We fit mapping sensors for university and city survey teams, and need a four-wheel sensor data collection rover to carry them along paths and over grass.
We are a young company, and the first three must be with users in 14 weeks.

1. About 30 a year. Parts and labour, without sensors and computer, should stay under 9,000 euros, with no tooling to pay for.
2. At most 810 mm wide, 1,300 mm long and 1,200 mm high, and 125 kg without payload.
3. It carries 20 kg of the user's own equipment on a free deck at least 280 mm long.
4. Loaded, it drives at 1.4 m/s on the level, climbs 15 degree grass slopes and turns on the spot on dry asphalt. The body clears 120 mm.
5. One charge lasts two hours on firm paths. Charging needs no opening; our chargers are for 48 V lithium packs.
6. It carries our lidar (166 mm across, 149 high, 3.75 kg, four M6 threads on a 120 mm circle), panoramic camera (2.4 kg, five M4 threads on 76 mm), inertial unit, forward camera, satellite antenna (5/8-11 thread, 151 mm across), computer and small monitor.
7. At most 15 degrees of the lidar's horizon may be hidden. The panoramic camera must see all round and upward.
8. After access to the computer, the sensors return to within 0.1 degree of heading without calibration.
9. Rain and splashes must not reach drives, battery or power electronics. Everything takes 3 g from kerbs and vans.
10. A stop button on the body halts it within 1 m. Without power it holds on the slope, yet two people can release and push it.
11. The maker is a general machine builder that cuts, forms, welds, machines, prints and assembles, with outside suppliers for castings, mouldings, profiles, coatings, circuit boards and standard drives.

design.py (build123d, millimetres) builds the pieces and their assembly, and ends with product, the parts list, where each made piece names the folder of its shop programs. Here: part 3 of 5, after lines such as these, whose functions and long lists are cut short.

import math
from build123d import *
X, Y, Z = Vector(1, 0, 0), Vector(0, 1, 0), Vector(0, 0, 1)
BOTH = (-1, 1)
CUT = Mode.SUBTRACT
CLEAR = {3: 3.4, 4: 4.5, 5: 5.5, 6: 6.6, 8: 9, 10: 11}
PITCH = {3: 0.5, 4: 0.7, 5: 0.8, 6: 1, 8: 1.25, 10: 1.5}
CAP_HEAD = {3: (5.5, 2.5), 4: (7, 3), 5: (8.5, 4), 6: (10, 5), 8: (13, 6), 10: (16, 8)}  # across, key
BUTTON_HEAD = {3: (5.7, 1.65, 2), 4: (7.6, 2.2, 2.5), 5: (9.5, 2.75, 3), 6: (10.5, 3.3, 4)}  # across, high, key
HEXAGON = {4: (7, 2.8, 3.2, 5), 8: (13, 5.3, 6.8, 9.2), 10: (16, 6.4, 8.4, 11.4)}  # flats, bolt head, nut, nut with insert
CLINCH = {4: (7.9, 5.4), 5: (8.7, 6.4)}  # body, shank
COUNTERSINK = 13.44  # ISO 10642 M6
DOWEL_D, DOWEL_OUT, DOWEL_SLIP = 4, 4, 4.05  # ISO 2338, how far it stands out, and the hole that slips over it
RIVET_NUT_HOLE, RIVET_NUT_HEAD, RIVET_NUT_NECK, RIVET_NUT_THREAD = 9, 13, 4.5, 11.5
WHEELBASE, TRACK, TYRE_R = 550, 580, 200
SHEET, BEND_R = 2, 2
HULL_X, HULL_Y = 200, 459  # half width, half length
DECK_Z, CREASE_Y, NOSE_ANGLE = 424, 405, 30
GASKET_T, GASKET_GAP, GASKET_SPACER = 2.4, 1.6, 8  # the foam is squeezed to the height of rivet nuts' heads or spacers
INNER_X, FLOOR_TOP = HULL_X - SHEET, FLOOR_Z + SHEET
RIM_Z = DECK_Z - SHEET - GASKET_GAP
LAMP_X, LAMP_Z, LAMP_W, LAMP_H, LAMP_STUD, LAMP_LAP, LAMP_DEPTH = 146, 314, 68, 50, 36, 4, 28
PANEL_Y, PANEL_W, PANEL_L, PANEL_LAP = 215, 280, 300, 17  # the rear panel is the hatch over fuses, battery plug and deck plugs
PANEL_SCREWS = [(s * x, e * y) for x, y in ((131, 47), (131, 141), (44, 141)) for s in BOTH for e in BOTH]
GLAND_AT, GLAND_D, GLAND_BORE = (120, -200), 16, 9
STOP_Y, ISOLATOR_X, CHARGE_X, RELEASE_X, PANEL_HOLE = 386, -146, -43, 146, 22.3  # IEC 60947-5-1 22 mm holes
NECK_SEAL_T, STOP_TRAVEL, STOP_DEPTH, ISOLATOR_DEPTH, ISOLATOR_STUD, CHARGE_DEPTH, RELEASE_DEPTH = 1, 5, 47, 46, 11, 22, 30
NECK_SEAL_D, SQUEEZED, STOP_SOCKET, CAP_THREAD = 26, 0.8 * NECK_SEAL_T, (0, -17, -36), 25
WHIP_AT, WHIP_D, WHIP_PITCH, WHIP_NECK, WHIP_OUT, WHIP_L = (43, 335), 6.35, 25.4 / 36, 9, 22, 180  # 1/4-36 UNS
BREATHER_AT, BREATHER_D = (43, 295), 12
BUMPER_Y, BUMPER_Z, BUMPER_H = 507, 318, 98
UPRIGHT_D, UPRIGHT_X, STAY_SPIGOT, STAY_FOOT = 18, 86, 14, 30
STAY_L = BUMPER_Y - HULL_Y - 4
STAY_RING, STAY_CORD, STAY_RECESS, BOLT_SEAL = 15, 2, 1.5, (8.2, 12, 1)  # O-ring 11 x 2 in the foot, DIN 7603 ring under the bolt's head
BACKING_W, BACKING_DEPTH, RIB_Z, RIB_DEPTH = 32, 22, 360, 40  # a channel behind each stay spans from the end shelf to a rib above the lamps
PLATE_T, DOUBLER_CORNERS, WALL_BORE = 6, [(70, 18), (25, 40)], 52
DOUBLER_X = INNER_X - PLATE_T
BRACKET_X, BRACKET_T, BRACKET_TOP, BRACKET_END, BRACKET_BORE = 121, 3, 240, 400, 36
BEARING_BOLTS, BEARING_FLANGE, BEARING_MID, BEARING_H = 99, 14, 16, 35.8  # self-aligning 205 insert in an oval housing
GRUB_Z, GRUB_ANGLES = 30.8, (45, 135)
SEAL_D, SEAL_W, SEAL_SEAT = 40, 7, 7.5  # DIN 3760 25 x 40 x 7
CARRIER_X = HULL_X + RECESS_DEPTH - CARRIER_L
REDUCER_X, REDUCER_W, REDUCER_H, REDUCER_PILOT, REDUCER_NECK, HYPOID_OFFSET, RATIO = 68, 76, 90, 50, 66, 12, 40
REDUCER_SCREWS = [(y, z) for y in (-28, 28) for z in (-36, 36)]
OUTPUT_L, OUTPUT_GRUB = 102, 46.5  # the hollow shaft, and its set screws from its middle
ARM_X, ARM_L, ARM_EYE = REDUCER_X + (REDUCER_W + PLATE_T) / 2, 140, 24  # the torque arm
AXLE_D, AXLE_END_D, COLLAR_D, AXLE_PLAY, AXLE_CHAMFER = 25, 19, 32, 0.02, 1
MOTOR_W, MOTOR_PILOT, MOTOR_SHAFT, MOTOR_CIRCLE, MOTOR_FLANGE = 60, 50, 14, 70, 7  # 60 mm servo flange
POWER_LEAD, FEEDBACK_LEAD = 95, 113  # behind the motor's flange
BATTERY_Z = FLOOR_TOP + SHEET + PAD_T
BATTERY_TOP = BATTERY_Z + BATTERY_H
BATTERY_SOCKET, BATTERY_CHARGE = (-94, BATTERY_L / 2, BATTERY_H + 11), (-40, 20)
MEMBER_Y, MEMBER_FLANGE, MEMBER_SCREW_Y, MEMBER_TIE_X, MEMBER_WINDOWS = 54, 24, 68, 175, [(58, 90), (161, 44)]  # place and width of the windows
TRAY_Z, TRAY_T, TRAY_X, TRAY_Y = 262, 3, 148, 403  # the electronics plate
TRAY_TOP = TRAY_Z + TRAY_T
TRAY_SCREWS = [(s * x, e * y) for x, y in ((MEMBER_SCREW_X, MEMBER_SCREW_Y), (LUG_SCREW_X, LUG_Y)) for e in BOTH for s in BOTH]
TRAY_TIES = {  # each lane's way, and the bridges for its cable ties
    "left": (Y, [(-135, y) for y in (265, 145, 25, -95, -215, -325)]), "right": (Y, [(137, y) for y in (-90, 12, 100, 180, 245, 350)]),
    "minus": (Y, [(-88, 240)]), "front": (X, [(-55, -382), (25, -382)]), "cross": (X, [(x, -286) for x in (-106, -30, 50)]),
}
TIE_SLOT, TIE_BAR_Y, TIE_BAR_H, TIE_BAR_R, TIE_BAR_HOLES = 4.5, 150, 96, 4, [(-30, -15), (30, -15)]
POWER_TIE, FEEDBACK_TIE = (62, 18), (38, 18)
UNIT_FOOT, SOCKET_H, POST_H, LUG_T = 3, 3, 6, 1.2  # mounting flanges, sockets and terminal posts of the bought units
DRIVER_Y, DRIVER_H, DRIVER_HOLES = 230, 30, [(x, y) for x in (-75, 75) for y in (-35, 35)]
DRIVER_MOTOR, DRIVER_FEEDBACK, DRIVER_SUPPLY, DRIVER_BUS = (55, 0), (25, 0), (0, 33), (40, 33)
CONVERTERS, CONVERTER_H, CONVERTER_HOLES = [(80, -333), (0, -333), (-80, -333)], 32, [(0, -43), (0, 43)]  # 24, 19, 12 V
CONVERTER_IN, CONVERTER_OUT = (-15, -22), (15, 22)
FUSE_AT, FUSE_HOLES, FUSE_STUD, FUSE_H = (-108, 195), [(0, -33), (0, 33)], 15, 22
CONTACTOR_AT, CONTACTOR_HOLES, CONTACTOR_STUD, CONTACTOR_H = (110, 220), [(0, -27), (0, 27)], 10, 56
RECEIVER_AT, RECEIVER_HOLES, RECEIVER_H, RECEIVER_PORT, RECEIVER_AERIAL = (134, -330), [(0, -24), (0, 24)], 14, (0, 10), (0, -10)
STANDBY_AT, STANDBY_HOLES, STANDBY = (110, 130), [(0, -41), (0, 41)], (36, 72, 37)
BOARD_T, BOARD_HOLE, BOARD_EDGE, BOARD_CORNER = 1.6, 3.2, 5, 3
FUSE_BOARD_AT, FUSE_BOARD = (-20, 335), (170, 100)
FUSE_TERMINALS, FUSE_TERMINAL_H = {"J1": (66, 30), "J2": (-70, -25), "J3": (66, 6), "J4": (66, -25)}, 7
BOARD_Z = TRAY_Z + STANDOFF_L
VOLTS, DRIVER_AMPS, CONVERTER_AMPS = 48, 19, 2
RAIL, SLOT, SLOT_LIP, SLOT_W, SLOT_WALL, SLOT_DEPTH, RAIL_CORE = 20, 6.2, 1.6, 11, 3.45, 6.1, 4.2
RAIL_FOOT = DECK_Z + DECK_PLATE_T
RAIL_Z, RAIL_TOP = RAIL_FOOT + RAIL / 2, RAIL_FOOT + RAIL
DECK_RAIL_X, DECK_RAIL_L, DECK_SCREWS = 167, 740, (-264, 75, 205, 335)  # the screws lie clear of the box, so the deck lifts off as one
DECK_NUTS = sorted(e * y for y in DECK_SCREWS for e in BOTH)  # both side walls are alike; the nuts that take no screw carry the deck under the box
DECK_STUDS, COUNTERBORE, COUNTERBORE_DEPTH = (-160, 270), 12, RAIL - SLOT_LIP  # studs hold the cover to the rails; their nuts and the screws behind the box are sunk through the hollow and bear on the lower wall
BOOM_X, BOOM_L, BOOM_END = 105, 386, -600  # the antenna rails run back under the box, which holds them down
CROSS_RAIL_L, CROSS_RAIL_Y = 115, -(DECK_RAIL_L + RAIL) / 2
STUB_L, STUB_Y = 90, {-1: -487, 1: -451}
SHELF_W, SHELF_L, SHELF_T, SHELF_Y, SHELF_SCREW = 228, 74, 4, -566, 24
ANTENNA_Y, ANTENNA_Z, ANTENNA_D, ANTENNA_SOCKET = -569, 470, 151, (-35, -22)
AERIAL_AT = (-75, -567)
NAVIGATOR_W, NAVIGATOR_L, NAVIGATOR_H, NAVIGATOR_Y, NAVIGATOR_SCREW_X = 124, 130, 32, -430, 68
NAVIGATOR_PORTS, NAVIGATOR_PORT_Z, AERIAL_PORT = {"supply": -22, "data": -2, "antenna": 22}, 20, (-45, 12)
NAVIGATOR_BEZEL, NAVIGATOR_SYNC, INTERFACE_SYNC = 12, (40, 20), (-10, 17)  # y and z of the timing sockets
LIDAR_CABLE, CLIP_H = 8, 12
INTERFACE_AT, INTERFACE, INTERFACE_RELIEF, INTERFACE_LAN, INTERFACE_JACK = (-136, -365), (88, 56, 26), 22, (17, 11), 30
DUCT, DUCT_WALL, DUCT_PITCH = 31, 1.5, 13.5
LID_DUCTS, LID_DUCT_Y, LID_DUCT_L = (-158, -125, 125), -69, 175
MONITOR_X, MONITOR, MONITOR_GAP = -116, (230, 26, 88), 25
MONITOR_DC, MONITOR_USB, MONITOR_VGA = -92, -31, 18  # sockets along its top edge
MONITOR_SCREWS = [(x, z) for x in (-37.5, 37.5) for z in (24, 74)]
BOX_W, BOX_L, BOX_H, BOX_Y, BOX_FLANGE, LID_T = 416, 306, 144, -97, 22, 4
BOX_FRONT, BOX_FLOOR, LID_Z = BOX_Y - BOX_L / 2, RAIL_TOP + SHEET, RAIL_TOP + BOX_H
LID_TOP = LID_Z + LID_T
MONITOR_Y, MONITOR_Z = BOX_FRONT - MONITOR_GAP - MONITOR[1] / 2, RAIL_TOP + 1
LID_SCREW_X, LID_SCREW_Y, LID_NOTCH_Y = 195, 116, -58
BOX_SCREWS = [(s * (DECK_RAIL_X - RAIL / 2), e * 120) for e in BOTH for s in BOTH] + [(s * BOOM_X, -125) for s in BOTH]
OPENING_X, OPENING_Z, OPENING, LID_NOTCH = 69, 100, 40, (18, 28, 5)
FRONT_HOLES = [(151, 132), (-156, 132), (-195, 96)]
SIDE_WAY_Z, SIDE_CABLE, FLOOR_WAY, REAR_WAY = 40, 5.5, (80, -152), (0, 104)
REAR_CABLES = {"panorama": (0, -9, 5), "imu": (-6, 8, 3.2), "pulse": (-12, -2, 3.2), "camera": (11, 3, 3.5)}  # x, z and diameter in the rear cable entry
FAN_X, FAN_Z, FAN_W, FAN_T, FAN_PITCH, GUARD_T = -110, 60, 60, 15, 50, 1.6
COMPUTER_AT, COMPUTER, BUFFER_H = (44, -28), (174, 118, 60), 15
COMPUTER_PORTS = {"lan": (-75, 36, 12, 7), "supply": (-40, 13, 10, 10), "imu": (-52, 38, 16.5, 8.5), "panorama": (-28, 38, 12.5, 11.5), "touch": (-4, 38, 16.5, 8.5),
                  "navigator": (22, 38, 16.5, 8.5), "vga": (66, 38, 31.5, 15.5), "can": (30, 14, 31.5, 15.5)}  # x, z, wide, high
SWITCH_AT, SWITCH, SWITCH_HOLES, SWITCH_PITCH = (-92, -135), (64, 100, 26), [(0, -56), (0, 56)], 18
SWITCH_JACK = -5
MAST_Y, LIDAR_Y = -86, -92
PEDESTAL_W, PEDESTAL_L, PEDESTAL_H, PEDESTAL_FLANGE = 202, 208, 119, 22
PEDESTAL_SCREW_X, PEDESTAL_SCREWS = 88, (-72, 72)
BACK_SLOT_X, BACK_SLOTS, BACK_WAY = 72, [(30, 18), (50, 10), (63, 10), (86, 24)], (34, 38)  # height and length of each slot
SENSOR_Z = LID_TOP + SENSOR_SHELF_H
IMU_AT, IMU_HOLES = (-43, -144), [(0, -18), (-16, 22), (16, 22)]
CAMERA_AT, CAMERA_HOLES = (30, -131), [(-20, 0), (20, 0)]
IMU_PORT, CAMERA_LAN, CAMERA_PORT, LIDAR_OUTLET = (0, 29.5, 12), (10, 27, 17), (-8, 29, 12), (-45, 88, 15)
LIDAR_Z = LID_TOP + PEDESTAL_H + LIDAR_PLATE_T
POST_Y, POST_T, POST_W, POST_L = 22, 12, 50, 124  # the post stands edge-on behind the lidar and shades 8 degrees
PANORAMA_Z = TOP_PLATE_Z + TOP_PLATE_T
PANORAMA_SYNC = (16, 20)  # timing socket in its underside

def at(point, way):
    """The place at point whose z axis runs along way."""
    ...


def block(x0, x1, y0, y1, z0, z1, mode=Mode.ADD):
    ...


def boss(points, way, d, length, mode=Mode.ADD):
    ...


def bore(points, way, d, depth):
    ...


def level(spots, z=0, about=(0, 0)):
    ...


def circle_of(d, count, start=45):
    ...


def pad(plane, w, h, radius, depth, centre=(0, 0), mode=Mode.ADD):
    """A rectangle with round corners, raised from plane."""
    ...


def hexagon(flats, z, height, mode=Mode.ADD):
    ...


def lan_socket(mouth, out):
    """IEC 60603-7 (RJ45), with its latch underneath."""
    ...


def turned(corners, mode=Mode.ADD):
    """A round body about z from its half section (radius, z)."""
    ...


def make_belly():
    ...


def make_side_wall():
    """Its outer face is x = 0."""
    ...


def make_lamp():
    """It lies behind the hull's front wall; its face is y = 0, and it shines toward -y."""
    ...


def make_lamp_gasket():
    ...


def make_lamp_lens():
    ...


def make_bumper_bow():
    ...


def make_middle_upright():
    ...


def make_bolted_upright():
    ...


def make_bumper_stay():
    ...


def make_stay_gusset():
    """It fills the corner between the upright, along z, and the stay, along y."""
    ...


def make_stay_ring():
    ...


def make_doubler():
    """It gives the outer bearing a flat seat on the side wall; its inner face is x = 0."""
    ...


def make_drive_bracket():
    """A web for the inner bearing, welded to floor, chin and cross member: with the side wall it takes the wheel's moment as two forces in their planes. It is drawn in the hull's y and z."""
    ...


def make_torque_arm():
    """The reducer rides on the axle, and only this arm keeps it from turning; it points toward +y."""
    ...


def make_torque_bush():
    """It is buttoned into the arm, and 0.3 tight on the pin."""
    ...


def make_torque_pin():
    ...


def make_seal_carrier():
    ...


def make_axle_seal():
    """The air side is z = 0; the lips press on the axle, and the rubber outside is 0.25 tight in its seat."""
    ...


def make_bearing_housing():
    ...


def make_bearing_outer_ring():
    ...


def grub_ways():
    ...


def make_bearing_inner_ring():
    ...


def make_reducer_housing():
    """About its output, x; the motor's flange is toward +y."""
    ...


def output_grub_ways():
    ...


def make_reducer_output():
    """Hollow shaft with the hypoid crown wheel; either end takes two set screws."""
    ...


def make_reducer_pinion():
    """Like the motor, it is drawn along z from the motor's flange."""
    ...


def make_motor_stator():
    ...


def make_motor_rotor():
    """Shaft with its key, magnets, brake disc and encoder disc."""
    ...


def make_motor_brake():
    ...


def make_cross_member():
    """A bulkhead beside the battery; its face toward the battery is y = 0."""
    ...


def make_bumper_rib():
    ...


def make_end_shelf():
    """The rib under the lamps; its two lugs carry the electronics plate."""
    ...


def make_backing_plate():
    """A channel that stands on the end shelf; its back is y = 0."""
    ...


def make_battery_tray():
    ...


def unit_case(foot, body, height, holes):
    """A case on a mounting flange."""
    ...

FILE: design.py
def make_network_switch():
    w, l, h = SWITCH
    with BuildPart() as switch:
        unit_case((30, l + 24), (w, l), h, SWITCH_HOLES)
        for k in range(-2, 3):
            lan_socket((-w / 2, SWITCH_PITCH * k, h / 2), -X)
        bore([(w / 2, SWITCH_JACK, h / 2)], -X, 6, 9.5)  # 5.5 mm supply jack
    return switch.part


def make_fan():
    """Frame and impeller are drawn as one"""
    with BuildPart() as fan:
        pad(Plane.XY, FAN_W, FAN_W, 4, FAN_T)
        bore([(0, 0, 0)], Z, FAN_W - 3, FAN_T)
        boss([(0, 0, 0.5)], Z, 26, FAN_T - 1)
        block(-FAN_W / 2, FAN_W / 2, -2, 2, 0, 2)
        with Locations(*[Rot(0, 0, 360 * k / 7) * Pos(19, 0, 8.5) * Rot(40, 0, 0) for k in range(7)]):
            Box(17, 13, 1)
        bore(level(circle_of(FAN_PITCH * math.sqrt(2), 4)), Z, CLEAR[4], FAN_T)
    return fan.part


def make_fan_guard():
    eyes = level(circle_of(FAN_PITCH * math.sqrt(2), 4))
    with BuildPart() as guard:
        for r in (7, 14, 21, 28):
            turned([(r - GUARD_T, 0), (r, 0), (r, GUARD_T), (r - GUARD_T, GUARD_T)])
        with Locations(*[Rot(0, 0, a) * Pos(0, 0, GUARD_T / 2) for a in (-45, 45)]):
            Box(FAN_PITCH * math.sqrt(2), GUARD_T, GUARD_T)
        boss(eyes, Z, 8, GUARD_T)
        bore(eyes, Z, CLEAR[4], GUARD_T)
    return guard.part


def make_cable_clip():
    """Self-adhesive; its foot is z = 0 and the cable runs along x."""
    with BuildPart() as clip:
        pad(Plane.XY, 22, 22, 3, 2)
        block(-4, 4, -3, 3, 0, CLIP_H)
        boss([(-4, 0, CLIP_H)], X, LIDAR_CABLE + 4, 8)
        bore([(-4, 0, CLIP_H)], X, LIDAR_CABLE, 8)
        block(-4, 4, -2.75, 2.75, CLIP_H, 2 * CLIP_H, CUT)
    return clip.part


# Standard fasteners: the face that bears on the work is z = 0

def shank(d, length):
    tip = min(0.12 * d, 0.6)
    return [(d / 2, 0), (d / 2, tip - length), (d / 2 - tip, -length), (0, -length)]


def make_cap_screw(d, length):
    head, key = CAP_HEAD[d]
    with BuildPart() as screw:
        turned([(0, d), (head / 2 - d / 10, d), (head / 2, 0.9 * d), (head / 2, 0), *shank(d, length)])
        hexagon(key, d, -0.55 * d, CUT)
    return screw.part


def make_button_screw(d, length):
    """The dome is drawn as two cones"""
    head, high, key = BUTTON_HEAD[d]
    with BuildPart() as screw:
        turned([(0, high), (0.24 * head, high), (0.45 * head, 0.4 * high), (head / 2, 0.15 * high), (head / 2, 0), *shank(d, length)])
        hexagon(key, high, -0.6 * high, CUT)
    return screw.part


def make_sunk_screw(d, length):
    with BuildPart() as screw:
        turned([(0, 0), (COUNTERSINK / 2, 0), (d / 2, (d - COUNTERSINK) / 2), *shank(d, length)[1:]])
        hexagon(BUTTON_HEAD[d][2], 0, -2.2, CUT)
    return screw.part


def make_grub_screw(d, length):
    with BuildPart() as screw:
        turned([(0, 0), *shank(d, length)])
        hexagon(d / 2, 0, -2, CUT)
    return screw.part


def make_hex_bolt(d, length):
    with BuildPart() as bolt:
        hexagon(HEXAGON[d][0], 0, HEXAGON[d][1])
        turned([(0, 0), *shank(d, length)])
    return bolt.part


def make_lock_nut(d):
    flats, _, body, high = HEXAGON[d]
    with BuildPart() as nut:
        hexagon(flats, 0, body)
        turned([(0, body), (0.47 * flats, body), (0.4 * flats, high), (0, high)])
        bore([(0, 0, 0)], Z, d, high)
    return nut.part


def make_ring(inside, outside, height):
    """A washer, pad, spacer or clinch standoff."""
    with BuildPart() as ring:
        turned([(inside / 2, 0), (outside / 2, 0), (outside / 2, height), (inside / 2, height)])
    return ring.part


def make_dowel(length):
    with BuildPart() as pin:
        boss([(0, 0, 0)], Z, DOWEL_D, length)
        chamfer(pin.edges().filter_by(GeomType.CIRCLE), 0.4)
    return pin.part


def make_clinch_nut(d):
    body, neck = CLINCH[d]
    with BuildPart() as nut:
        turned([(d / 2, -0.9), (neck / 2, -0.9), (neck / 2, 0), (body / 2, 0), (body / 2, 2), (d / 2, 2)])
    return nut.part


def make_clinch_stud(d, length):
    with BuildPart() as stud:
        turned([(0, 0), *[(r, -z) for r, z in shank(d, length)]])
    return stud.part


def make_rivet_nut():
    """Closed at its end, so no water passes; the bulge under the sheet is left off"""
    r, neck, floor = RIVET_NUT_HOLE / 2, -RIVET_NUT_NECK, -RIVET_NUT_NECK - RIVET_NUT_THREAD
    with BuildPart() as nut:
        turned([(3.6, GASKET_GAP), (RIVET_NUT_HEAD / 2, GASKET_GAP), (RIVET_NUT_HEAD / 2, 0), (r, 0), (r, floor - 1.5), (0, floor - 1.5), (0, floor), (3, floor), (3, neck), (3.6, neck)])
    return nut.part


# Where the pieces sit

HALF_TURNS = [Rot(0, 0, 0), Rot(0, 0, 180)]
ALONG_Y = Rot(0, 0, 90)
ALONG_AXLE = Plane.YZ.location  # z along the axle, y upward
CORNERS = {"front left": (1, -1), "front right": (-1, -1), "rear right": (-1, 1), "rear left": (1, 1)}
DRIVES = [Pos(0, e * WHEELBASE / 2, TYRE_R) * HALF_TURNS[s < 0] for s, e in CORNERS.values()]
REDUCERS = [Pos(s * REDUCER_X, e * WHEELBASE / 2, TYRE_R) * HALF_TURNS[e > 0] for s, e in CORNERS.values()]
MOTORS = [r * Plane(origin=(0, REDUCER_NECK, HYPOID_OFFSET), x_dir=X, z_dir=-Y).location for r in REDUCERS]
BRACKETS = [Pos(s * (BRACKET_X + BRACKET_T / 2), 0, 0) * HALF_TURNS[e < 0] for s, e in CORNERS.values()]
ARMS = [Pos(s * ARM_X, e * WHEELBASE / 2, TYRE_R) * HALF_TURNS[e > 0] for s, e in CORNERS.values()]
PINS = [at((s * BRACKET_X, e * (WHEELBASE / 2 - ARM_L), TYRE_R), X * -s) for s, e in CORNERS.values()]
BEARINGS = [d * Pos(x, 0, 0) * ALONG_AXLE for x in (BRACKET_X + BRACKET_T, HULL_X) for d in DRIVES]  # the four inner ones first
BUMPERS = [h * Pos(0, -BUMPER_Y, BUMPER_Z) for h in HALF_TURNS]
STAYS = [h * at((s * UPRIGHT_X, -HULL_Y, BUMPER_Z), -Y) for h in HALF_TURNS for s in (1, -1)]
LAMPS = [Pos(s * LAMP_X, SHEET + GASKET_GAP - HULL_Y, LAMP_Z) for s in BOTH]
LAMP_STUDS = [Vector(s * LAMP_X, -HULL_Y, LAMP_Z + e * LAMP_STUD) for s in BOTH for e in BOTH]
END_WALLS = [h * Pos(0, HULL_Y - SHEET, 0) for h in HALF_TURNS[::-1]]
STOP = Pos(0, STOP_Y, DECK_Z)
ISOLATOR, CHARGE, RELEASE, WHIP, BREATHER = (Plane(origin=(x, HULL_Y, z), x_dir=Z, z_dir=Y).location
                                             for x, z in ((ISOLATOR_X, BUMPER_Z), (CHARGE_X, BUMPER_Z), (RELEASE_X, BUMPER_Z), WHIP_AT, BREATHER_AT))
STRAP_SCREWS = [(0, e * MEMBER_SCREW_Y) for e in BOTH]
RAIL_SCREWS, RAIL_STUDS = ([(s * DECK_RAIL_X, y) for y in row for s in (1, -1)] for row in (DECK_SCREWS, DECK_STUDS))
SHELF_SCREWS = [(s * BOOM_X, SHELF_Y + e * SHELF_SCREW) for e in (1, -1) for s in BOTH]
BOX_FEET = [(x, BOX_Y + y) for x, y in BOX_SCREWS]
LID_SCREWS = [(s * LID_SCREW_X, BOX_Y + e * LID_SCREW_Y) for s in (1, -1) for e in BOTH]
MAST_SCREWS = [(s * PEDESTAL_SCREW_X, MAST_Y + y) for s in (1, -1) for y in PEDESTAL_SCREWS]
BOX, MONITOR_AT = Pos(0, BOX_Y, RAIL_TOP), Pos(MONITOR_X, MONITOR_Y, MONITOR_Z)
MONITOR_BOSSES = [Vector(MONITOR_X + x, BOX_FRONT, MONITOR_Z + z) for x, z in MONITOR_SCREWS]
FAN = BOX * Pos(FAN_X, BOX_L / 2 - SHEET, FAN_Z) * Rot(90, 0, 0)
LIDAR, PANORAMA = Pos(0, LIDAR_Y, LIDAR_Z), Pos(0, LIDAR_Y, PANORAMA_Z)
CROSS_FRONT, CROSS_BACK = CROSS_RAIL_Y - RAIL / 2, CROSS_RAIL_Y + RAIL / 2
# Each corner connector: its corner, the way of its leg in the through rail, and the way of the butting rail
RAIL_CORNERS = [corner for s in BOTH for corner in (
    ((s * (DECK_RAIL_X - RAIL), CROSS_BACK), X * -s, Y), ((s * (DECK_RAIL_X + RAIL), CROSS_BACK), X * s, Y), ((s * (BOOM_X + RAIL / 2), CROSS_FRONT), -Y, X * s),
    *[((s * (BOOM_X - RAIL / 2), y - RAIL / 2), -Y, X * -s) for y in (CROSS_RAIL_Y, STUB_Y[s])])]
CONNECTORS = [Plane(origin=(*p, RAIL_Z), x_dir=u, z_dir=u.cross(v)).location for p, u, v in RAIL_CORNERS]
WALL_WAYS = [at((BACK_WAY[0], MAST_Y + PEDESTAL_L / 2 - SHEET, LID_TOP + BACK_WAY[1]), -Y), Pos(*FLOOR_WAY, RAIL_TOP)]
SIDE_ENTRIES = [BOX * h * at((BOX_W / 2, 0, SIDE_WAY_Z), -X) for h in HALF_TURNS]
REAR_ENTRY = BOX * Pos(REAR_WAY[0], BOX_L / 2, REAR_WAY[1]) * Rot(90, 0, 0)
FRONT_SCREW = Vector(FRONT_HOLES[1][0], BOX_FRONT, RAIL_TOP + FRONT_HOLES[1][1])
CLIPS = [Plane(origin=(-BOX_W / 2, y, z), x_dir=Y, z_dir=-X) for y, z in ((0, 556), (-200, 540))]


def placed(piece, places):
    return [place * piece for place in places]


def standing(spots, z, about=(0, 0)):
    return [Pos(p) for p in level(spots, z, about)]


def hanging(spots, z, about=(0, 0)):
    return [p * Rot(180, 0, 0) for p in standing(spots, z, about)]


def on_axles(x, way=X, spots=((0, 0),)):
    return [d * at((x, y, z), way) for d in DRIVES for y, z in spots]


def named(piece, *numbers):
    return [f"{piece}-{n}" for n in numbers]


def every(piece, count, first=1):
    return named(piece, *range(first, first + count))


def share(piece, k, count):
    """The kth set of count copies."""
    return every(piece, count, (k - 1) * count + 1)


def put(copies, way, travel):
    return {"put": [copies] if isinstance(copies, str) else copies, "from": list(way), "travel": travel}


def led(copies, *moves):
    """A step whose way in has several straight moves, given from its place outward."""
    return {"put": [copies] if isinstance(copies, str) else copies, "path": [list(move) for move in moves]}


def tapped(d, points, way, depth, pitch=None, male=False):
    return [{"male": male, "d": d, "pitch": pitch or PITCH[d], "from": list(p), "to": list(Vector(p) + way * depth)} for p in points]


# Wiring
#
# Rails: 48 V from the battery's plug, through the 50 A main fuse and the isolator, to the fuse board, on 16 mm2. From there 2 x 30 A through the contactor
#   to the motor drivers, on 6 mm2, and 3 x 5 A to the converters: 24 V 8 A (controller, brakes, contactor, lamps, lidar), 19 V 6 A (computer),
#   12 V 5 A (monitor, navigator, camera, network switch, fan). The drivers' limits keep the peak at 2 x 40 + 6 = 86 A, which the battery gives for 10 s.
# Motors 1 and 2 hang on the front driver, 3 and 4 on the rear one: a power cable for phases and brake, a screened one for encoder and Hall sensors.
# The controller commands both drivers and hears the computer on one CAN bus, which the drivers terminate; the receiver has a serial input.
# One contact of the stop button cuts RUN: the drivers ramp down in 0.5 s, and the precharge relay drops. The other cuts the contactor's coil, which a
#   capacitor holds for 0.6 s. Then the drives lose their 48 V, and the contactor's auxiliary contact lets the brakes close.
# The release key opens the brakes from the standby battery, so that the rover can be pushed without power.
# Lidar and forward camera reach the computer through the network switch; navigator, IMU and touch screen by USB; the panoramic camera by FireWire.
# The navigator's pulse per second (PPS) times the lidar and both cameras.
# The M5 screws that hold the lugs on the fuse board's terminals are not drawn

def end(copy, kind, point, out, row=None, **more):
    return {"on": copy, "by": kind, "at": list(point), "out": list(out), **({"row": list(row)} if row else {}), **more}


def on_board(board, ref, **more):
    return {"board": f"{board} board-1", "ref": ref, **more}


def on_tray(unit, spot, height):
    return Vector(unit[0] + spot[0], unit[1] + spot[1], TRAY_TOP + height)


def lane(name, height):
    """The ties of one lane on the electronics plate: left1, left2 and so on."""
    way, bridges = TRAY_TIES[name]
    return {f"{name}{k}": {"tie": "Electronics plate-1", "at": [x, y, TRAY_TOP + height], "along": list(way)} for k, (x, y) in enumerate(bridges, 1)}


def member_ties(s, height):
    """The ties on both cross members, beside the electronics plate."""
    return {f"member{k}": {"tie": f"Cross member-{k}", "at": [s * MEMBER_TIE_X, e * MEMBER_SCREW_Y, TRAY_Z + height], "along": list(Y)} for k, e in enumerate(BOTH, 1)}


def taped(copy, point, along, **more):
    return {"by": "tape", "on": copy, "at": list(point), "along": list(along), **more}


def on_wall(s, places, z, d):
    """Adhesive holds along the inside of a side wall: wall1, wall2 and so on."""
    return {f"wall{k}": taped(f"Side wall-{1 + (s < 0)}", (s * (INNER_X - 1.5 - d / 2), y, z), Y) for k, y in enumerate(places, 1)}


def lead(name, after, first, last, way, holds=None, wires=(), **cable):
    """One run from end a to end b, of single wires or of one cable."""
    cables = [{"from": "a", "to": "b", **cable}] if cable else []
    return {"name": name, "after": after, "ends": {"a": first, "b": last}, "holds": holds or {}, "runs": [["a", *way, "b"]], "wires": list(wires), "cables": cables}


def pair(net, plus, minus, size, amps):
    return [[net, *plus, f"{size} red", amps], ["GND", *minus, f"{size} black", amps]]


def twin(net, mm2, amps):
    return {"kind": f"2x{mm2} cable", "d": 3.2, "cores": [[net, "1", "1", "red", amps], ["GND", "2", "2", "black", amps]]}


def timed_supply(net, amps, colour, pins="123"):
    """A supply cable whose third core carries the pulse per second."""
    return {"kind": f"3x0.14 cable {colour}", "d": 3.5, "cores": [list(core) for core in zip((net, "GND", "PPS"), "123", pins, ("red", "black", "white"), (amps, amps, 0.01))]}


def straight_cores(nets, colours, amps):
    return [[net, str(k), str(k), colour, a] for k, (net, colour, a) in enumerate(zip(nets.split(), colours.split(), amps), 1)]


def can_cable(first, first_pins, last, last_pins):
    cores = list(zip(("CAN_H", "CAN_L", "GND"), first_pins, last_pins, ("yellow", "green", "black")))
    return {"kind": f"{len(cores)}x0.14 screened cable", "d": 3.9, "from": first, "to": last, "cores": [[*core, 0.05] for core in cores]}

def motor_cables():
    cables = []
    for k, (corner, (s, e)) in enumerate(CORNERS.items(), 1):
        driver, mouth, keyed = f"Motor driver-{1 + (e > 0)}", TRAY_TOP + DRIVER_H + SOCKET_H, "a label, and each cable's own grommet"
        outlet = lambda behind: (MOTORS[k - 1] * Pos(0, MOTOR_W / 2 + 5, -behind)).position
        inlet = lambda spot: (s * spot[0], e * (DRIVER_Y + spot[1]), mouth)
        tie = lambda spot, d: {"bar": {"tie": f"Tie bar-{1 + (e > 0)}", "at": [s * spot[0], e * (TIE_BAR_Y + spot[1]), TRAY_TOP + TIE_BAR_H + d / 2], "along": list(Y)}}
        cables += [
            lead(f"Motor power {corner}", "@electronics", end(f"Motor brake-{k}", "lead", outlet(POWER_LEAD), Z), end(driver, "Mega-Fit 2x3", inlet(DRIVER_MOTOR), Z, X, keyed=keyed),
                 [154, "bar", 95], tie(POWER_TIE, 10), kind="6x1.5 cable", d=9.5,
                 cores=straight_cores("U V W FRAME BRAKE+ BRAKE-", "brown black grey green red blue", [10, 10, 10, 0, 0.3, 0.3])),
            lead(f"Motor feedback {corner}", "@electronics", end(f"Motor encoder-{k}", "lead", outlet(FEEDBACK_LEAD), Z), end(driver, "Micro-Fit 2x6", inlet(DRIVER_FEEDBACK), Z, X, keyed=keyed),
                 [162, "bar", 98], tie(FEEDBACK_TIE, 7), kind="12x0.14 screened cable", d=6.3,
                 cores=straight_cores("+5V 0V A+ A- B+ B- Z+ Z- HALL_U HALL_V HALL_W SCREEN", "red black white brown green yellow grey pink blue violet orange black", [0.2, 0.2] + 9 * [0.02] + [0])),
        ]
    return cables


def battery_cables():
    """All is wired dead: the battery's plug goes in last, through the hatch."""
    step, last, amps = "@strap", "Platform screw-1", 2 * DRIVER_AMPS + 3 * CONVERTER_AMPS
    fuse = lambda e: end("Main fuse-1", "ring M5", on_tray(FUSE_AT, (0, e * FUSE_STUD), FUSE_H), Y * e, Z)
    isolator = lambda s, out: end("Isolator-1", "ring M6", ISOLATOR.position + (s * ISOLATOR_STUD, -ISOLATOR_DEPTH, 0), out, -Y)
    contactor = lambda s: end("Contactor-1", "ring M5", on_tray(CONTACTOR_AT, (s * CONTACTOR_STUD, 0), CONTACTOR_H), Y, Z)
    terminal = lambda ref, out: on_board("Fuse", ref, by="ring M5", at=list(Vector(*FUSE_BOARD_AT, BOARD_Z + BOARD_T) + (*FUSE_TERMINALS[ref], FUSE_TERMINAL_H)), out=list(out), row=list(Z))
    heavy = lambda net, first="a.1", last="b.1", colour="red": [[net, first, last, f"16 mm2 silicone {colour}", amps]]
    feed = lambda name, ref, e, way, holds=None: lead(
        f"{name} driver feed", step, on_board("Fuse", ref, by="XT90", keyed="either way round is right"),
        end(f"Motor driver-{1 + (e > 0)}", "XT90", on_tray((0, e * DRIVER_Y), (0, e * DRIVER_SUPPLY[1]), DRIVER_H + SOCKET_H), Z, X),
        way, holds, pair(f"DRIVE_{name[0]}", ["a.2", "b.2"], ["a.1", "b.1"], "6 mm2 silicone", DRIVER_AMPS))
    return [
        {"name": "Battery lead", "after": step,
         "ends": {"pack": end("Battery-1", "SB50", Vector(BATTERY_SOCKET) + Z * BATTERY_Z, Y, X, after=last), "fuse": fuse(-1), "minus": terminal("J2", -Y)},
         "runs": [["pack", 125, "fuse"], ["pack", 195, "minus1", 57, "minus"]], "holds": lane("minus", 4),
         "wires": heavy("BATTERY", "pack.1", "fuse.1") + heavy("GND", "pack.2", "minus.1", "black")},
        lead("Fuse to isolator", step, fuse(1), isolator(-1, Z), [240, [-112, 275, 320], [-150, 375, 362]], wires=heavy("FUSED_48V")),
        lead("Isolator to board", step, isolator(1, X), terminal("J1", Y), [200, [-60, 412, 290], [15, 412, 284]], wires=heavy("+48V")),
        lead("Board to contactor", step, terminal("J3", X), contactor(1), [165], wires=heavy("+48V")),
        lead("Contactor to board", step, contactor(-1), terminal("J4", X), [125], wires=heavy("DRIVES")),
        lead("Charge lead", step, end("Battery-1", "XT60", (*BATTERY_CHARGE, BATTERY_TOP + SOCKET_H), Z, X), end("Charge socket-1", "spade 4.8", CHARGE.position - Y * CHARGE_DEPTH, -Y, Z, pitch=8),
             [185, [-25, 60, 395], "bar", 290, [-35, 320, 375]], {"bar": taped("Tie bar-2", (0, TIE_BAR_Y + POWER_TIE[1], TRAY_TOP + TIE_BAR_H + 3), Y)},
             pair("CHARGE", ["a.2", "b.2"], ["a.1", "b.1"], "1.5 mm2 silicone", 5)),
        feed("Rear", "J5", 1, [110, [-20, 284, 350]]),
        feed("Front", "J6", -1, [210, [-75, 324, 345], [-130, 315, 290], "left1", 121, "left2", 121, "left3", 121, "left4", 121, "left5", 225, [-110, -258, 305], [-40, -263, 355]],
             {name: tie for name, tie in lane("left", 5).items() if name != "left6"}),
    ]


def converter_ends(kind, spot):
    return {f"v{volts}": end(f"Converter {volts} V-1", kind, on_tray(place, spot, CONVERTER_H + SOCKET_H), Z, Y, keyed="a coloured band on plug and converter") for volts, place in zip((24, 19, 12), CONVERTERS)}


def on_computer(port, kind, **more):
    x, z = COMPUTER_PORTS[port][:2]
    return end("Computer-1", kind, (COMPUTER_AT[0] + x, COMPUTER_AT[1] - COMPUTER[1] / 2, BOX_FLOOR + BUFFER_H + z), -Y, X, **more)


def hull_looms():
    step, mouth, shut = "@strap", DRIVER_H + SOCKET_H, "Rear deck screw-1"
    bus = lambda e: end(f"Motor driver-{1 + (e > 0)}", "Micro-Fit 2x3", on_tray((0, e * DRIVER_Y), (DRIVER_BUS[0], e * DRIVER_BUS[1]), mouth), Z, X)
    bus_cable = {"kind": "6x0.25 twisted pair cable", "d": 5.6, "cores": straight_cores("CAN_H CAN_L FUSED GND RUN BRAKES", "yellow green red black white orange", [0.05, 0.05, 0.1, 0.7, 0.01, 0.6])}
    feeds = {
        "name": "Converter feeds", "after": step, "holds": on_wall(-1, (290, 180, -190), 300, 7) | member_ties(-1, 4) | {"left6": lane("left", 4)["left6"]} | lane("front", 3),
        "ends": {"fuses": on_board("Fuse", "J7"), **converter_ends("Mini-Fit 2x1", CONVERTER_IN)},
        "runs": [{"via": ["fuses", 225, [-80, 357, 330], [-165, 345, 305], "wall1", 111, "wall2", 125, "member2", 137, "member1", 135, "wall3", 160, "left6"], "cover": "braid"},
                 ["left6", 135, [-115, -385, 272], [-80, -388, 274], "front1", 83, [0, -386, 272], "front2", 100, [62, -380, 315], "v24"],
                 ["front1", 100, [-18, -380, 315], "v19"], ["left6", 105, [-128, -358, 312], "v12"]],
        "wires": [w for k, v in enumerate((12, 19, 24), 1) for w in pair(f"FEED_{v}", [f"fuses.{k}", f"v{v}.1"], [f"fuses.{k + 3}", f"v{v}.2"], "0.75 mm2", CONVERTER_AMPS)],
    }
    safety = [("FUSED", "stop.1", "red", 0.05), ("RUN", "stop.2", "white", 0.05), ("FUSED", "stop.3", "red", 0.4), ("COIL", "stop.4", "violet", 0.4),
              ("COIL", "coil.1", "violet", 0.2), ("COIL_LOW", "coil.2", "blue", 0.2), ("FUSED", "coil.3", "red", 1.2), ("BRAKES", "coil.4", "orange", 1.2),
              ("RUN", "relay.1", "white", 0.01), ("GND", "relay.2", "black", 0.01), ("RELEASE", "key.2", "yellow", 1.2), ("GND", "standby.2", "black", 1.2)]
    control = {
        "name": "Control loom", "after": step, "holds": lane("right", 5),
        "ends": {"can": on_board("Controller", "J3", keyed="either way round is right"), "safety": on_board("Controller", "J5"), "driver": bus(1), "relay": on_board("Fuse", "J8"),
                 "coil": end("Contactor-1", "lead", on_tray(CONTACTOR_AT, (20, 0), 35), X, Y), "standby": end("Standby battery-1", "lead", on_tray(STANDBY_AT, (STANDBY[0] / 2, -15), 28), X, Y),
                 "stop": end("Stop button contacts-1", "pluggable 3.81 4", STOP.position + STOP_SOCKET, -Y, X, after=shut),
                 "key": end("Release switch-1", "spade 4.8", RELEASE.position - Y * RELEASE_DEPTH, -Y, X, pitch=8)},
        "runs": [["can", 132, [108, -135, 322], "right1"], ["safety", 105, [132, -140, 310], "right1"], {"via": ["right1", 103, "right2", 89, "right3", 81, "right4", 66, "right5"], "cover": "braid"},
                 ["standby", 88, [150, 135, 285], "right4"], ["right4", 80, [156, 205, 290], "coil"], ["right5", 230, [140, 285, 295], [110, 280, 350], [55, 266, 345], "driver"],
                 {"via": ["right5", 295, [140, 315, 300], [70, 320, 385], [8, 335, 388], "stop"], "cover": "braid"},
                 ["right5", 106, "right6", 95, [144, 392, 305], "key"], ["right6", 180, [110, 385, 295], [50, 378, 322], "relay"]],
        "wires": [[net, f"safety.{k}", far, f"AWG22 {colour}", amps] for k, (net, far, colour, amps) in enumerate(safety, 1)] + [["STANDBY", "standby.1", "key.1", "AWG22 red", 1.2]],
        "cables": [{"from": "can", "to": "driver", **bus_cable}],
    }
    parting = {"by": "Mini-Fit 2x4", "at": [135, 170, 340], "row": list(X)}
    rails = [(24, 1.6), (12, 1.7), (19, 4.7)]
    supply = {
        "name": "Sensor supply", "after": step,
        "ends": {**converter_ends("Mini-Fit 2x2", CONVERTER_OUT), "power": on_board("Controller", "J1"), "can": on_board("Controller", "J4"), "lamps": on_board("Controller", "J6"),
                 **{f"lamp{k}": end(f"Lamp-{k}", "lead", lamp.position + Y * LAMP_DEPTH, Y, X) for k, lamp in enumerate(LAMPS, 1)},
                 "deck": parting | {"out": list(-Y), "mates": "Deck lead.hull"}},
        "holds": lane("cross", 3) | member_ties(1, 4.5) | {"fork": {"at": [140, -195, 335], "along": [0.3, 1, 0]}},
        "runs": [["lamp1", 185, [-152, -330, 290], "cross1", 80, "cross2", 84, "cross3", 173, [100, -275, 310], "fork"], ["v12", 100, [-68, -292, 318], "cross2"], ["v19", 100, [12, -292, 318], "cross3"],
                 ["v24", 147, [105, -265, 340], "fork"], ["power", 85, "fork"], ["lamps", 95, "fork"], ["can", 95, [105, -215, 325], "fork"], ["lamp2", 250, [150, -320, 305], [135, -240, 325], "fork"],
                 {"via": ["fork", 160, "member1", 137, "member2", 135, "deck"], "cover": "braid"}],
        "wires": [w for k, (v, amps) in enumerate(rails, 1) for w in pair(f"+{v}V", [f"v{v}.1", f"deck.{k}"], [f"v{v}.3", f"deck.{k + 4}"], "0.75 mm2", amps)]
        + pair("+24V", ["v24.2", "power.1"], ["v24.4", "power.2"], "0.75 mm2", 2)
        + [[net, f"lamps.{2 * k + n - 2}", f"lamp{k}.{n}", f"AWG22 {colour}", 0.2] for k in (1, 2) for n, net, colour in ((1, "LAMPS", "red"), (2, "LAMPS_LOW", "blue"))],
        "cables": [can_cable("can", "12", "deck", "48")],
    }
    under_cover = lambda x, y: taped("Cover-1", (x, y, DECK_Z - SHEET - GLAND_BORE / 2), Y)
    deck = {  # one round cable, on which the gland seals; it parts under the hatch
        "name": "Deck lead", "after": "Stop button contacts-1",
        "ends": {"hull": parting | {"out": list(Y), "mates": "Sensor supply.deck", "after": shut}, "box": on_board("Supply", "J1", fitted_in_place=True, after="Board screw-11")},
        "holds": {"cover1": under_cover(142, 130), "cover2": under_cover(135, -50), "gland": {"by": "Deck gland-1", "at": [*GLAND_AT, DECK_Z + 8], "along": list(Z)}},
        "runs": [["hull", 175, [138, 222, 378], "cover1", 182, "cover2", 205, [122, -165, 376], "gland", 185, [85, -200, 527], "box"]],
        "cables": [{"kind": "8x0.75 twisted pair cable", "d": GLAND_BORE, "from": "hull", "to": "box",
                    "cores": straight_cores("+24V +12V +19V CAN_H GND GND GND CAN_L", "white grey red yellow brown pink blue green", 2 * [*(amps for _, amps in rails), 0.05])}],
    }
    radio = [[net, f"a.{k}", f"b.{k}", f"AWG26 {colour}", 0.05] for k, (net, colour) in enumerate((("GND", "black"), ("+5V", "red"), ("RADIO", "white")), 1)]
    receiver = lambda kind, spot: end("Radio receiver-1", kind, on_tray(RECEIVER_AT, spot, RECEIVER_H + SOCKET_H), Z, X)
    return [
        feeds, control, supply, deck,
        lead("Front bus", step, on_board("Controller", "J2", keyed="either way round is right"), bus(-1), [115, [68, -252, 338]], **bus_cable),
        lead("Receiver lead", step, on_board("Controller", "J7"), receiver("JST XH 3", RECEIVER_PORT), [110, [137, -280, 305]], wires=radio),
        lead("Whip lead", step, end("Whip-1", "lead", WHIP.position - Y * WHIP_NECK, -Y), receiver("SMA", RECEIVER_AERIAL),
             [228, [100, 400, 345], "wall1", 145.5, "wall2", 145.5, "wall3", 145.5, "wall4", 145.5, "wall5", 130, [150, -335, 330]], on_wall(1, range(310, -271, -145), 345, 2.5), kind="coax", d=2.5),
    ]


def sensor_cables():
    step, same = "VGA plug-1", "any of the like sockets will do"
    switch = lambda k: end("Network switch-1", "RJ45", (SWITCH_AT[0] - SWITCH[0] / 2, SWITCH_AT[1] + SWITCH_PITCH * k, BOX_FLOOR + SWITCH[2] / 2), -X, Y, keyed=same)
    outlet = lambda ref: on_board("Supply", ref, keyed=same)
    usb = lambda port: on_computer(port, "USB-A", keyed=same)
    monitor = lambda plug, kind, x, height: end("Monitor-1", kind, MONITOR_AT.position + (x, 0, MONITOR[2] + height), Z, drawn=f"{plug} plug-1")
    navigator = lambda port, kind: end("Navigator-1", kind, (NAVIGATOR_PORTS[port], NAVIGATOR_Y + NAVIGATOR_L / 2 + SOCKET_H, RAIL_TOP + NAVIGATOR_PORT_Z), Y)
    interface = lambda kind, spot, out, **more: end("Interface box-1", kind, Vector(*INTERFACE_AT, RAIL_TOP) + spot, out, **more)
    sensor = lambda copy, kind, place, spot: end(copy, kind, Vector(*place, SENSOR_Z) + spot, Y, X, after="Lid screw-1")
    clips = {f"clip{k}": {"by": f"Cable clip-{k}", "at": list(clip.origin + clip.z_dir * CLIP_H), "along": list(Y)} for k, clip in enumerate(CLIPS, 1)}
    opening = lambda x, z, along: {"edge": taped("Square grommet-1", (OPENING_X + x, BOX_FRONT, RAIL_TOP + OPENING_Z + z), along)}
    side_entry = lambda k: {"entry": {"by": f"Side cable entry-{k}", "at": list((SIDE_ENTRIES[k - 1] * Pos(0, 0, SHEET / 2)).position), "along": list(X), "after": f"Side cable entry-{k}"}}
    rear_entry = lambda cable: {"entry": {"by": "Rear cable entry-1", "at": list((REAR_ENTRY * Pos(*REAR_CABLES[cable][:2], SHEET / 2)).position), "along": list(Y), "after": "Rear cable entry-1"}}
    on_post = lambda x, d: {"post": taped("Mast post-1", (x, POST_Y + (POST_W + d) / 2, LIDAR_Z + POST_L / 2), Z, after="@panorama")}
    # Spare length lies in a loop in one of the lid's ducts: in along the floor on side s, and back under the cap
    in_duct = lambda k, s: {name: taped(f"Lid duct-{k}", (LID_DUCTS[k - 1] + s * x, y, LID_TOP + z), Y, after="Lid screw-1")
                            for name, x, y, z in (("in", 10, 0, 3.5), ("floor", 11, -135, 3.5), ("top", -12, -135, 25), ("out", -10, 0, 3.5))}
    loop = ["in", 135.5, "floor", 58, "top", 138, "out"]
    timing = lambda nets: {"kind": f"{len(nets.split())}x0.08 cable", "d": 3.2, "cores": straight_cores(nets, "white black green", 3 * [0.01])}
    (w, l, h), side = INTERFACE, BOX_W / 2 + 3
    patch, thin_usb = {"kind": "Cat6 yellow", "d": SIDE_CABLE}, {"kind": "USB cable black", "d": 3.2}
    return [
        lead("Computer supply", step, on_board("Supply", "J2"), on_computer("supply", "Mini-Fit 2x2"), [100, [12, -160, 495]], wires=pair("+19V", ["a.1", "b.1"], ["a.2", "b.3"], "1 mm2", 4.7)),
        lead("Computer bus", step, on_board("Supply", "J9", keyed="a label"), on_computer("can", "D-sub 9"), [125, [48, -172, 510]], **can_cable("a", "231", "b", "723")),  # CiA 303 pin order
        lead("Switch supply", step, outlet("J7"), end("Network switch-1", "barrel", (SWITCH_AT[0] + SWITCH[0] / 2, SWITCH_AT[1] + SWITCH_JACK, BOX_FLOOR + SWITCH[2] / 2), X),
             [75, [-12, -162, 482]], wires=pair("SWITCH", ["a.1", "b.1"], ["a.2", "b.2"], "AWG22", 0.3)),
        lead("Fan lead", step, outlet("J8"), end("Fan-1", "lead", FAN.position + (20, -FAN_T, -FAN_W / 2 + 2), -Y, X), [205, [-45, -165, 487], [-62, -90, 482], "tape", 70],
             {"tape": taped("Box shell-1", (-85, -20, BOX_FLOOR + 1.5), Y)}, pair("FAN", ["a.1", "b.1"], ["a.2", "b.2"], "AWG24", 0.2)),
        lead("Computer patch lead", step, switch(2), on_computer("lan", "RJ45"), [255, [-178, -104, 488], [-140, -125, 520], [-70, -150, 510]], kind="Cat6 grey", d=4.5),
        lead("Lidar patch lead", step, interface("RJ45", (w / 2, *INTERFACE_LAN), X, row=Y), switch(-2),
             [215, [-42, -338, 470], [-60, -325, 490], [-110, -325, 492], "rail", 195, [-232, -305, 470], [-232, -270, 525], "side", 280, [-206, -185, 606], [-198, -156, 580], [-190, -171, 480]],
             {"rail": taped("Deck rail-1", (-185, -322, RAIL_TOP + 4), (1, 0, 0.3)), "side": taped("Box side-2", (-side, -238, 562), (0, 0.65, 0.75))}, **patch),
        lead("Lidar supply", step, on_board("Supply", "J3"), interface("barrel", (INTERFACE_JACK, l / 2, h / 2), Y, exit=list(X), keyed="a label"),
             [260, [40, -185, 505], [70, -150, 460], [68, -175, 431], "deck", 180, [-30, -315, 440]], {"deck": taped("Deck plate-1", (45, -255, RAIL_FOOT + 2), (0.5, 1, 0))}, **twin("LIDAR", 0.34, 1.6)),
        lead("Navigator supply", step, outlet("J5"), navigator("supply", "M5 3"), [310, [30, -180, 520], [85, -145, 460], [84, -175, 431], "deck", 180, [70, -292, 462], [40, -302, 488], [-15, -315, 475]],
             {"deck": taped("Deck plate-1", (70, -256, RAIL_FOOT + 2), Y)}, **timed_supply("NAVIGATOR", 0.4, "black")),
        lead("Lidar timing lead", step, end("Navigator-1", "JST GH 3", (-NAVIGATOR_W / 2, NAVIGATOR_Y + NAVIGATOR_SYNC[0], RAIL_TOP + NAVIGATOR_SYNC[1]), -X, Y),
             interface("JST GH 3", (w / 2, *INTERFACE_SYNC), X, row=Y), [32],
             wires=[[net, f"a.{k}", f"b.{k}", "AWG28 black", 0.01] for k, net in enumerate(("PPS", "GND", "NMEA"), 1)]),
        lead("Navigator data", step, usb("navigator"), navigator("data", "M5 4"), [165, "edge", 200, [100, -290, 519], [62, -308, 490]], opening(17, 11, (-0.3, 1, 0.3)), **thin_usb),
        lead("Monitor supply", step, outlet("J4"), monitor("Supply", "barrel", MONITOR_DC, 32), [155, [30, -205, 540], "edge", 298, [-33, -280, 601], [-125, -278, 612], [-175, -283, 602]],
             opening(-8, 17, (0.8, 1, -0.3)), **twin("MONITOR", 0.34, 0.5)),
        lead("Touch lead", step, usb("touch"), monitor("USB", "USB-A", MONITOR_USB, 42), [175, "edge", 250, [-7, -288, 588], [-94, -288, 610]], opening(4, 17, (0.8, 1, -0.3)), **thin_usb),
        lead("Video lead", step, on_computer("vga", "D-sub 9"), monitor("VGA", "D-sub 9", MONITOR_VGA, 34),
             [160, [140, -160, 497], [175, -110, 487], "entry", 180, [240, -130, 495], "side", 375, [205, -270, 538], [37, -296, 580], [-60, -296, 598]],
             side_entry(1) | {"side": taped("Box side-1", (side, -240, 528), (0, 1, -0.2))}, kind="VGA cable", d=SIDE_CABLE),
        lead("Camera patch lead", step, switch(0), sensor("Forward camera-1", "RJ45", CAMERA_AT, CAMERA_LAN),
             [83, "entry", 135, [-238, -85, 515], "side", 455, [-165, 25, 640], [-90, 75, 668], [20, 65, 648], [38, 16, 637]],
             side_entry(2) | {"side": taped("Box side-2", (-side, -40, 578), (0, 0.55, 0.83))}, **patch),
        lead("Camera supply", step, outlet("J6"), sensor("Forward camera-1", "M8 3", CAMERA_AT, CAMERA_PORT),
             [310, [8, -150, 550], "entry", 215, [90, 85, 585], *loop, 235, [85, 55, 612], [42, 16, 625]], rear_entry("camera") | in_duct(3, 1), **timed_supply("CAMERA", 0.3, "red", "132")),
        lead("IMU lead", step, usb("imu"), sensor("IMU-1", "push-pull 9", IMU_AT, IMU_PORT),
             [280, [-8, -150, 530], [-6, -100, 557], "entry", 215, [-80, 82, 590], *loop, 345, [-50, 62, 610], [25, 35, 624], [20, -15, 628]],
             rear_entry("imu") | in_duct(2, -1), kind="USB cable white", d=3.2),
        lead("Panorama timing lead", step, on_board("Supply", "J10"), end("Panoramic camera-1", "JST GH 2", PANORAMA.position + PANORAMA_SYNC, -Z, X),
             [340, [-25, -180, 545], "entry", 260, [-100, 95, 575], *loop, 290, [-100, 60, 635], [-10, 65, 720], "post", 245, [-4, 56, 865], [10, -10, 890]],
             rear_entry("pulse") | in_duct(1, -1) | on_post(-3, 3.2), **timing("PPS GND")),
        lead("Panorama lead", step, on_computer("panorama", "USB-B"), end("Panoramic camera-1", "USB-B", PANORAMA.position + (0, 14, -19), Y, drawn="Camera plug-1", after="@panorama"),
             [285, [22, -150, 528], [20, -105, 556], "entry", 290, [0, 108, 580], [2, 70, 710], "post", 245, [2, 58, 865], [0, -10, 888]],
             rear_entry("panorama") | on_post(2, 5), kind="FireWire data cable", d=5),
        lead("Lidar cable", "@lidar", end("Lidar base-1", "push-pull 12", LIDAR.position + LIDAR_OUTLET, Y), interface("mould", (-w / 2 - INTERFACE_RELIEF, 0, h / 2), -X),
             [425, [-50, 85, 705], [-90, 130, 600], [-190, 100, 556], "clip1", 201, "clip2", 215, [-238, -295, 515], [-240, -345, 480]], clips, kind="lidar cable", d=LIDAR_CABLE, amps=1.6),
        lead("Antenna lead", "Front duct-1", end("Antenna base-1", "BNC", (ANTENNA_SOCKET[0], ANTENNA_Y + ANTENNA_SOCKET[1], ANTENNA_Z - 14), -Z, drawn="Antenna plug-1"), navigator("antenna", "SMA") | {"fitted_in_place": True},
             [208, [-5, -594, 434], [40, -560, 442], "rail", 215, [76.5, -357, 458], "floor", 95, [206, -342, 462], "cap", 175, [60, -334, 466], [30, -322, 465]],
             {"rail": taped("Stub rail-4", (78, STUB_Y[1] - 7, RAIL_TOP + 1.5), Y), "floor": taped("Front duct-1", (170, -350, RAIL_TOP + 3), X), "cap": taped("Front duct cap-1", (170, -334, RAIL_TOP + DUCT - 4), X)},
             kind="coax pink", d=2.5),
        lead("Aerial lead", "Front duct-1", end("Aerial-1", "lead", (AERIAL_AT[0] + 9, AERIAL_AT[1], RAIL_FOOT + 3), X),
             end("Navigator-1", "SMA", (AERIAL_PORT[0], NAVIGATOR_Y - NAVIGATOR_L / 2 - SOCKET_H, RAIL_TOP + AERIAL_PORT[1]), -Y), [80], kind="coax", d=1.8),
    ]


def harnesses():
    return motor_cables() + battery_cables() + hull_looms() + sensor_cables()


if __name__ == "__main__":
    bearing_bolts, fan_screws = circle_of(BEARING_BOLTS, 2, 0), circle_of(FAN_PITCH * math.sqrt(2), 4)
    assembly = Compound(children=[
        Pos(0, 0, 0) * make_belly(),  # Belly-1
        *placed(make_side_wall(), [h * Pos(HULL_X, 0, 0) for h in HALF_TURNS]),  # Side wall
        *placed(make_doubler(), [d * Pos(DOUBLER_X, 0, 0) for d in DRIVES]),  # Doubler
        *placed(make_cross_member(), [h * Pos(0, MEMBER_Y, FLOOR_TOP) for h in HALF_TURNS[::-1]]),  # Cross member
        *placed(make_drive_bracket(), BRACKETS),  # Drive bracket
        *placed(make_torque_pin(), PINS),  # Torque pin
        *placed(make_end_shelf(), [w * Pos(0, 0, TRAY_Z - SHEET) for w in END_WALLS]),  # End shelf
        *placed(make_backing_plate(), [w * Pos(s * UPRIGHT_X, 0, TRAY_Z) for w in END_WALLS for s in BOTH]),  # Backing plate
        *placed(make_bumper_rib(), [w * Pos(0, 0, RIB_Z) for w in END_WALLS]),  # Bumper rib
        Pos(0, 0, FLOOR_TOP) * make_battery_tray(),  # Battery tray-1
        *placed(make_clinch_nut(5), hanging(TRAY_SCREWS + STRAP_SCREWS, TRAY_Z - SHEET)),  # Hull nut
        *placed(make_rivet_nut(), standing([(s * DECK_RAIL_X, y) for s in (1, -1) for y in DECK_NUTS], RIM_Z)),  # Rivet nut
        *placed(make_clinch_stud(4, 15), [at(p, Y) for p in LAMP_STUDS]),  # Lamp stud
        *placed(make_lamp_gasket(), [lamp * Pos(0, -GASKET_GAP, 0) * Rot(-90, 0, 0) for lamp in LAMPS]),  # Lamp gasket
        *placed(make_ring(CLEAR[4], GASKET_SPACER, GASKET_GAP), [at(p + Y * SHEET, Y) for p in LAMP_STUDS] + standing(PANEL_SCREWS, DECK_Z, (0, PANEL_Y))),  # Gasket spacer
        *placed(make_lamp(), LAMPS),  # Lamp
        *placed(make_lamp_lens(), LAMPS),  # Lamp lens
        *placed(make_lock_nut(4), [at(p + Y * (SHEET + GASKET_GAP + UNIT_FOOT), Y) for p in LAMP_STUDS]),  # Lamp nut

        *placed(make_bumper_bow(), [b * Rot(0, a, 0) for b in BUMPERS for a in (0, 180)]),  # Bumper bow
        *placed(make_middle_upright(), BUMPERS),  # Middle upright
        *placed(make_bolted_upright(), [b * Pos(s * UPRIGHT_X, 0, 0) for b in BUMPERS for s in (1, -1)]),  # Bolted upright
        *placed(make_bumper_stay(), STAYS),  # Bumper stay
        *placed(make_stay_gusset(), [b * Pos(s * UPRIGHT_X, 0, 0) * Rot(0, a, 0) for b in BUMPERS for s in (1, -1) for a in (0, 180)]),  # Stay gusset
        *placed(make_stay_ring(), [stay * Pos(0, 0, STAY_RECESS / 2) for stay in STAYS]),  # Stay O-ring
        *placed(make_ring(*BOLT_SEAL), [stay * Pos(0, 0, STAY_L) for stay in STAYS]),  # Bolt seal
        *placed(make_cap_screw(8, 65), [stay * Pos(0, 0, STAY_L + BOLT_SEAL[2]) for stay in STAYS]),  # Bumper bolt
        *placed(make_lock_nut(8), [h * at((s * UPRIGHT_X, 2 * SHEET - HULL_Y, BUMPER_Z), Y) for h in HALF_TURNS for s in BOTH]),  # Bumper nut

        *placed(make_seal_carrier(), on_axles(CARRIER_X)),  # Seal carrier
        *placed(make_axle_seal(), on_axles(CARRIER_X + SEAL_SEAT, -X)),  # Axle seal
        *placed(make_bearing_housing(), BEARINGS),  # Bearing housing
        *placed(make_bearing_outer_ring(), BEARINGS),  # Bearing outer ring
        *placed(make_bearing_inner_ring(), BEARINGS),  # Bearing inner ring
        *placed(make_grub_screw(6, 5), [b * at(way * (AXLE_D / 2 + 5) + Z * GRUB_Z, way) for b in BEARINGS for way in grub_ways()]),  # Bearing grub screw
        *placed(make_hex_bolt(10, 35), on_axles(BRACKET_X, -X, bearing_bolts) + on_axles(HULL_X + BEARING_FLANGE, X, bearing_bolts)),  # Bearing bolt
        *placed(make_lock_nut(10), on_axles(BRACKET_X + BRACKET_T + BEARING_FLANGE, X, bearing_bolts) + on_axles(DOUBLER_X, -X, bearing_bolts)),  # Bearing nut
        *placed(make_reducer_housing(), REDUCERS),  # Reducer housing
        *placed(make_reducer_output(), REDUCERS),  # Reducer output
        *placed(make_reducer_pinion(), MOTORS),  # Reducer pinion
        *placed(make_grub_screw(6, 10), [d * at(X * (REDUCER_X - OUTPUT_GRUB) + way * (AXLE_END_D / 2 + 10), way) for d in DRIVES for way in output_grub_ways()]),  # Output grub screw
        *placed(make_torque_arm(), ARMS),  # Torque arm
        *placed(make_torque_bush(), [pin * Pos(0, 0, BRACKET_X - ARM_X) for pin in PINS]),  # Torque bush
        *placed(make_cap_screw(6, 16), on_axles(ARM_X + PLATE_T / 2, X, REDUCER_SCREWS)),  # Reducer screw
        *placed(make_motor_stator(), MOTORS),  # Motor stator
        *placed(make_motor_rotor(), MOTORS),  # Motor rotor
        *placed(make_motor_brake(), MOTORS),  # Motor brake
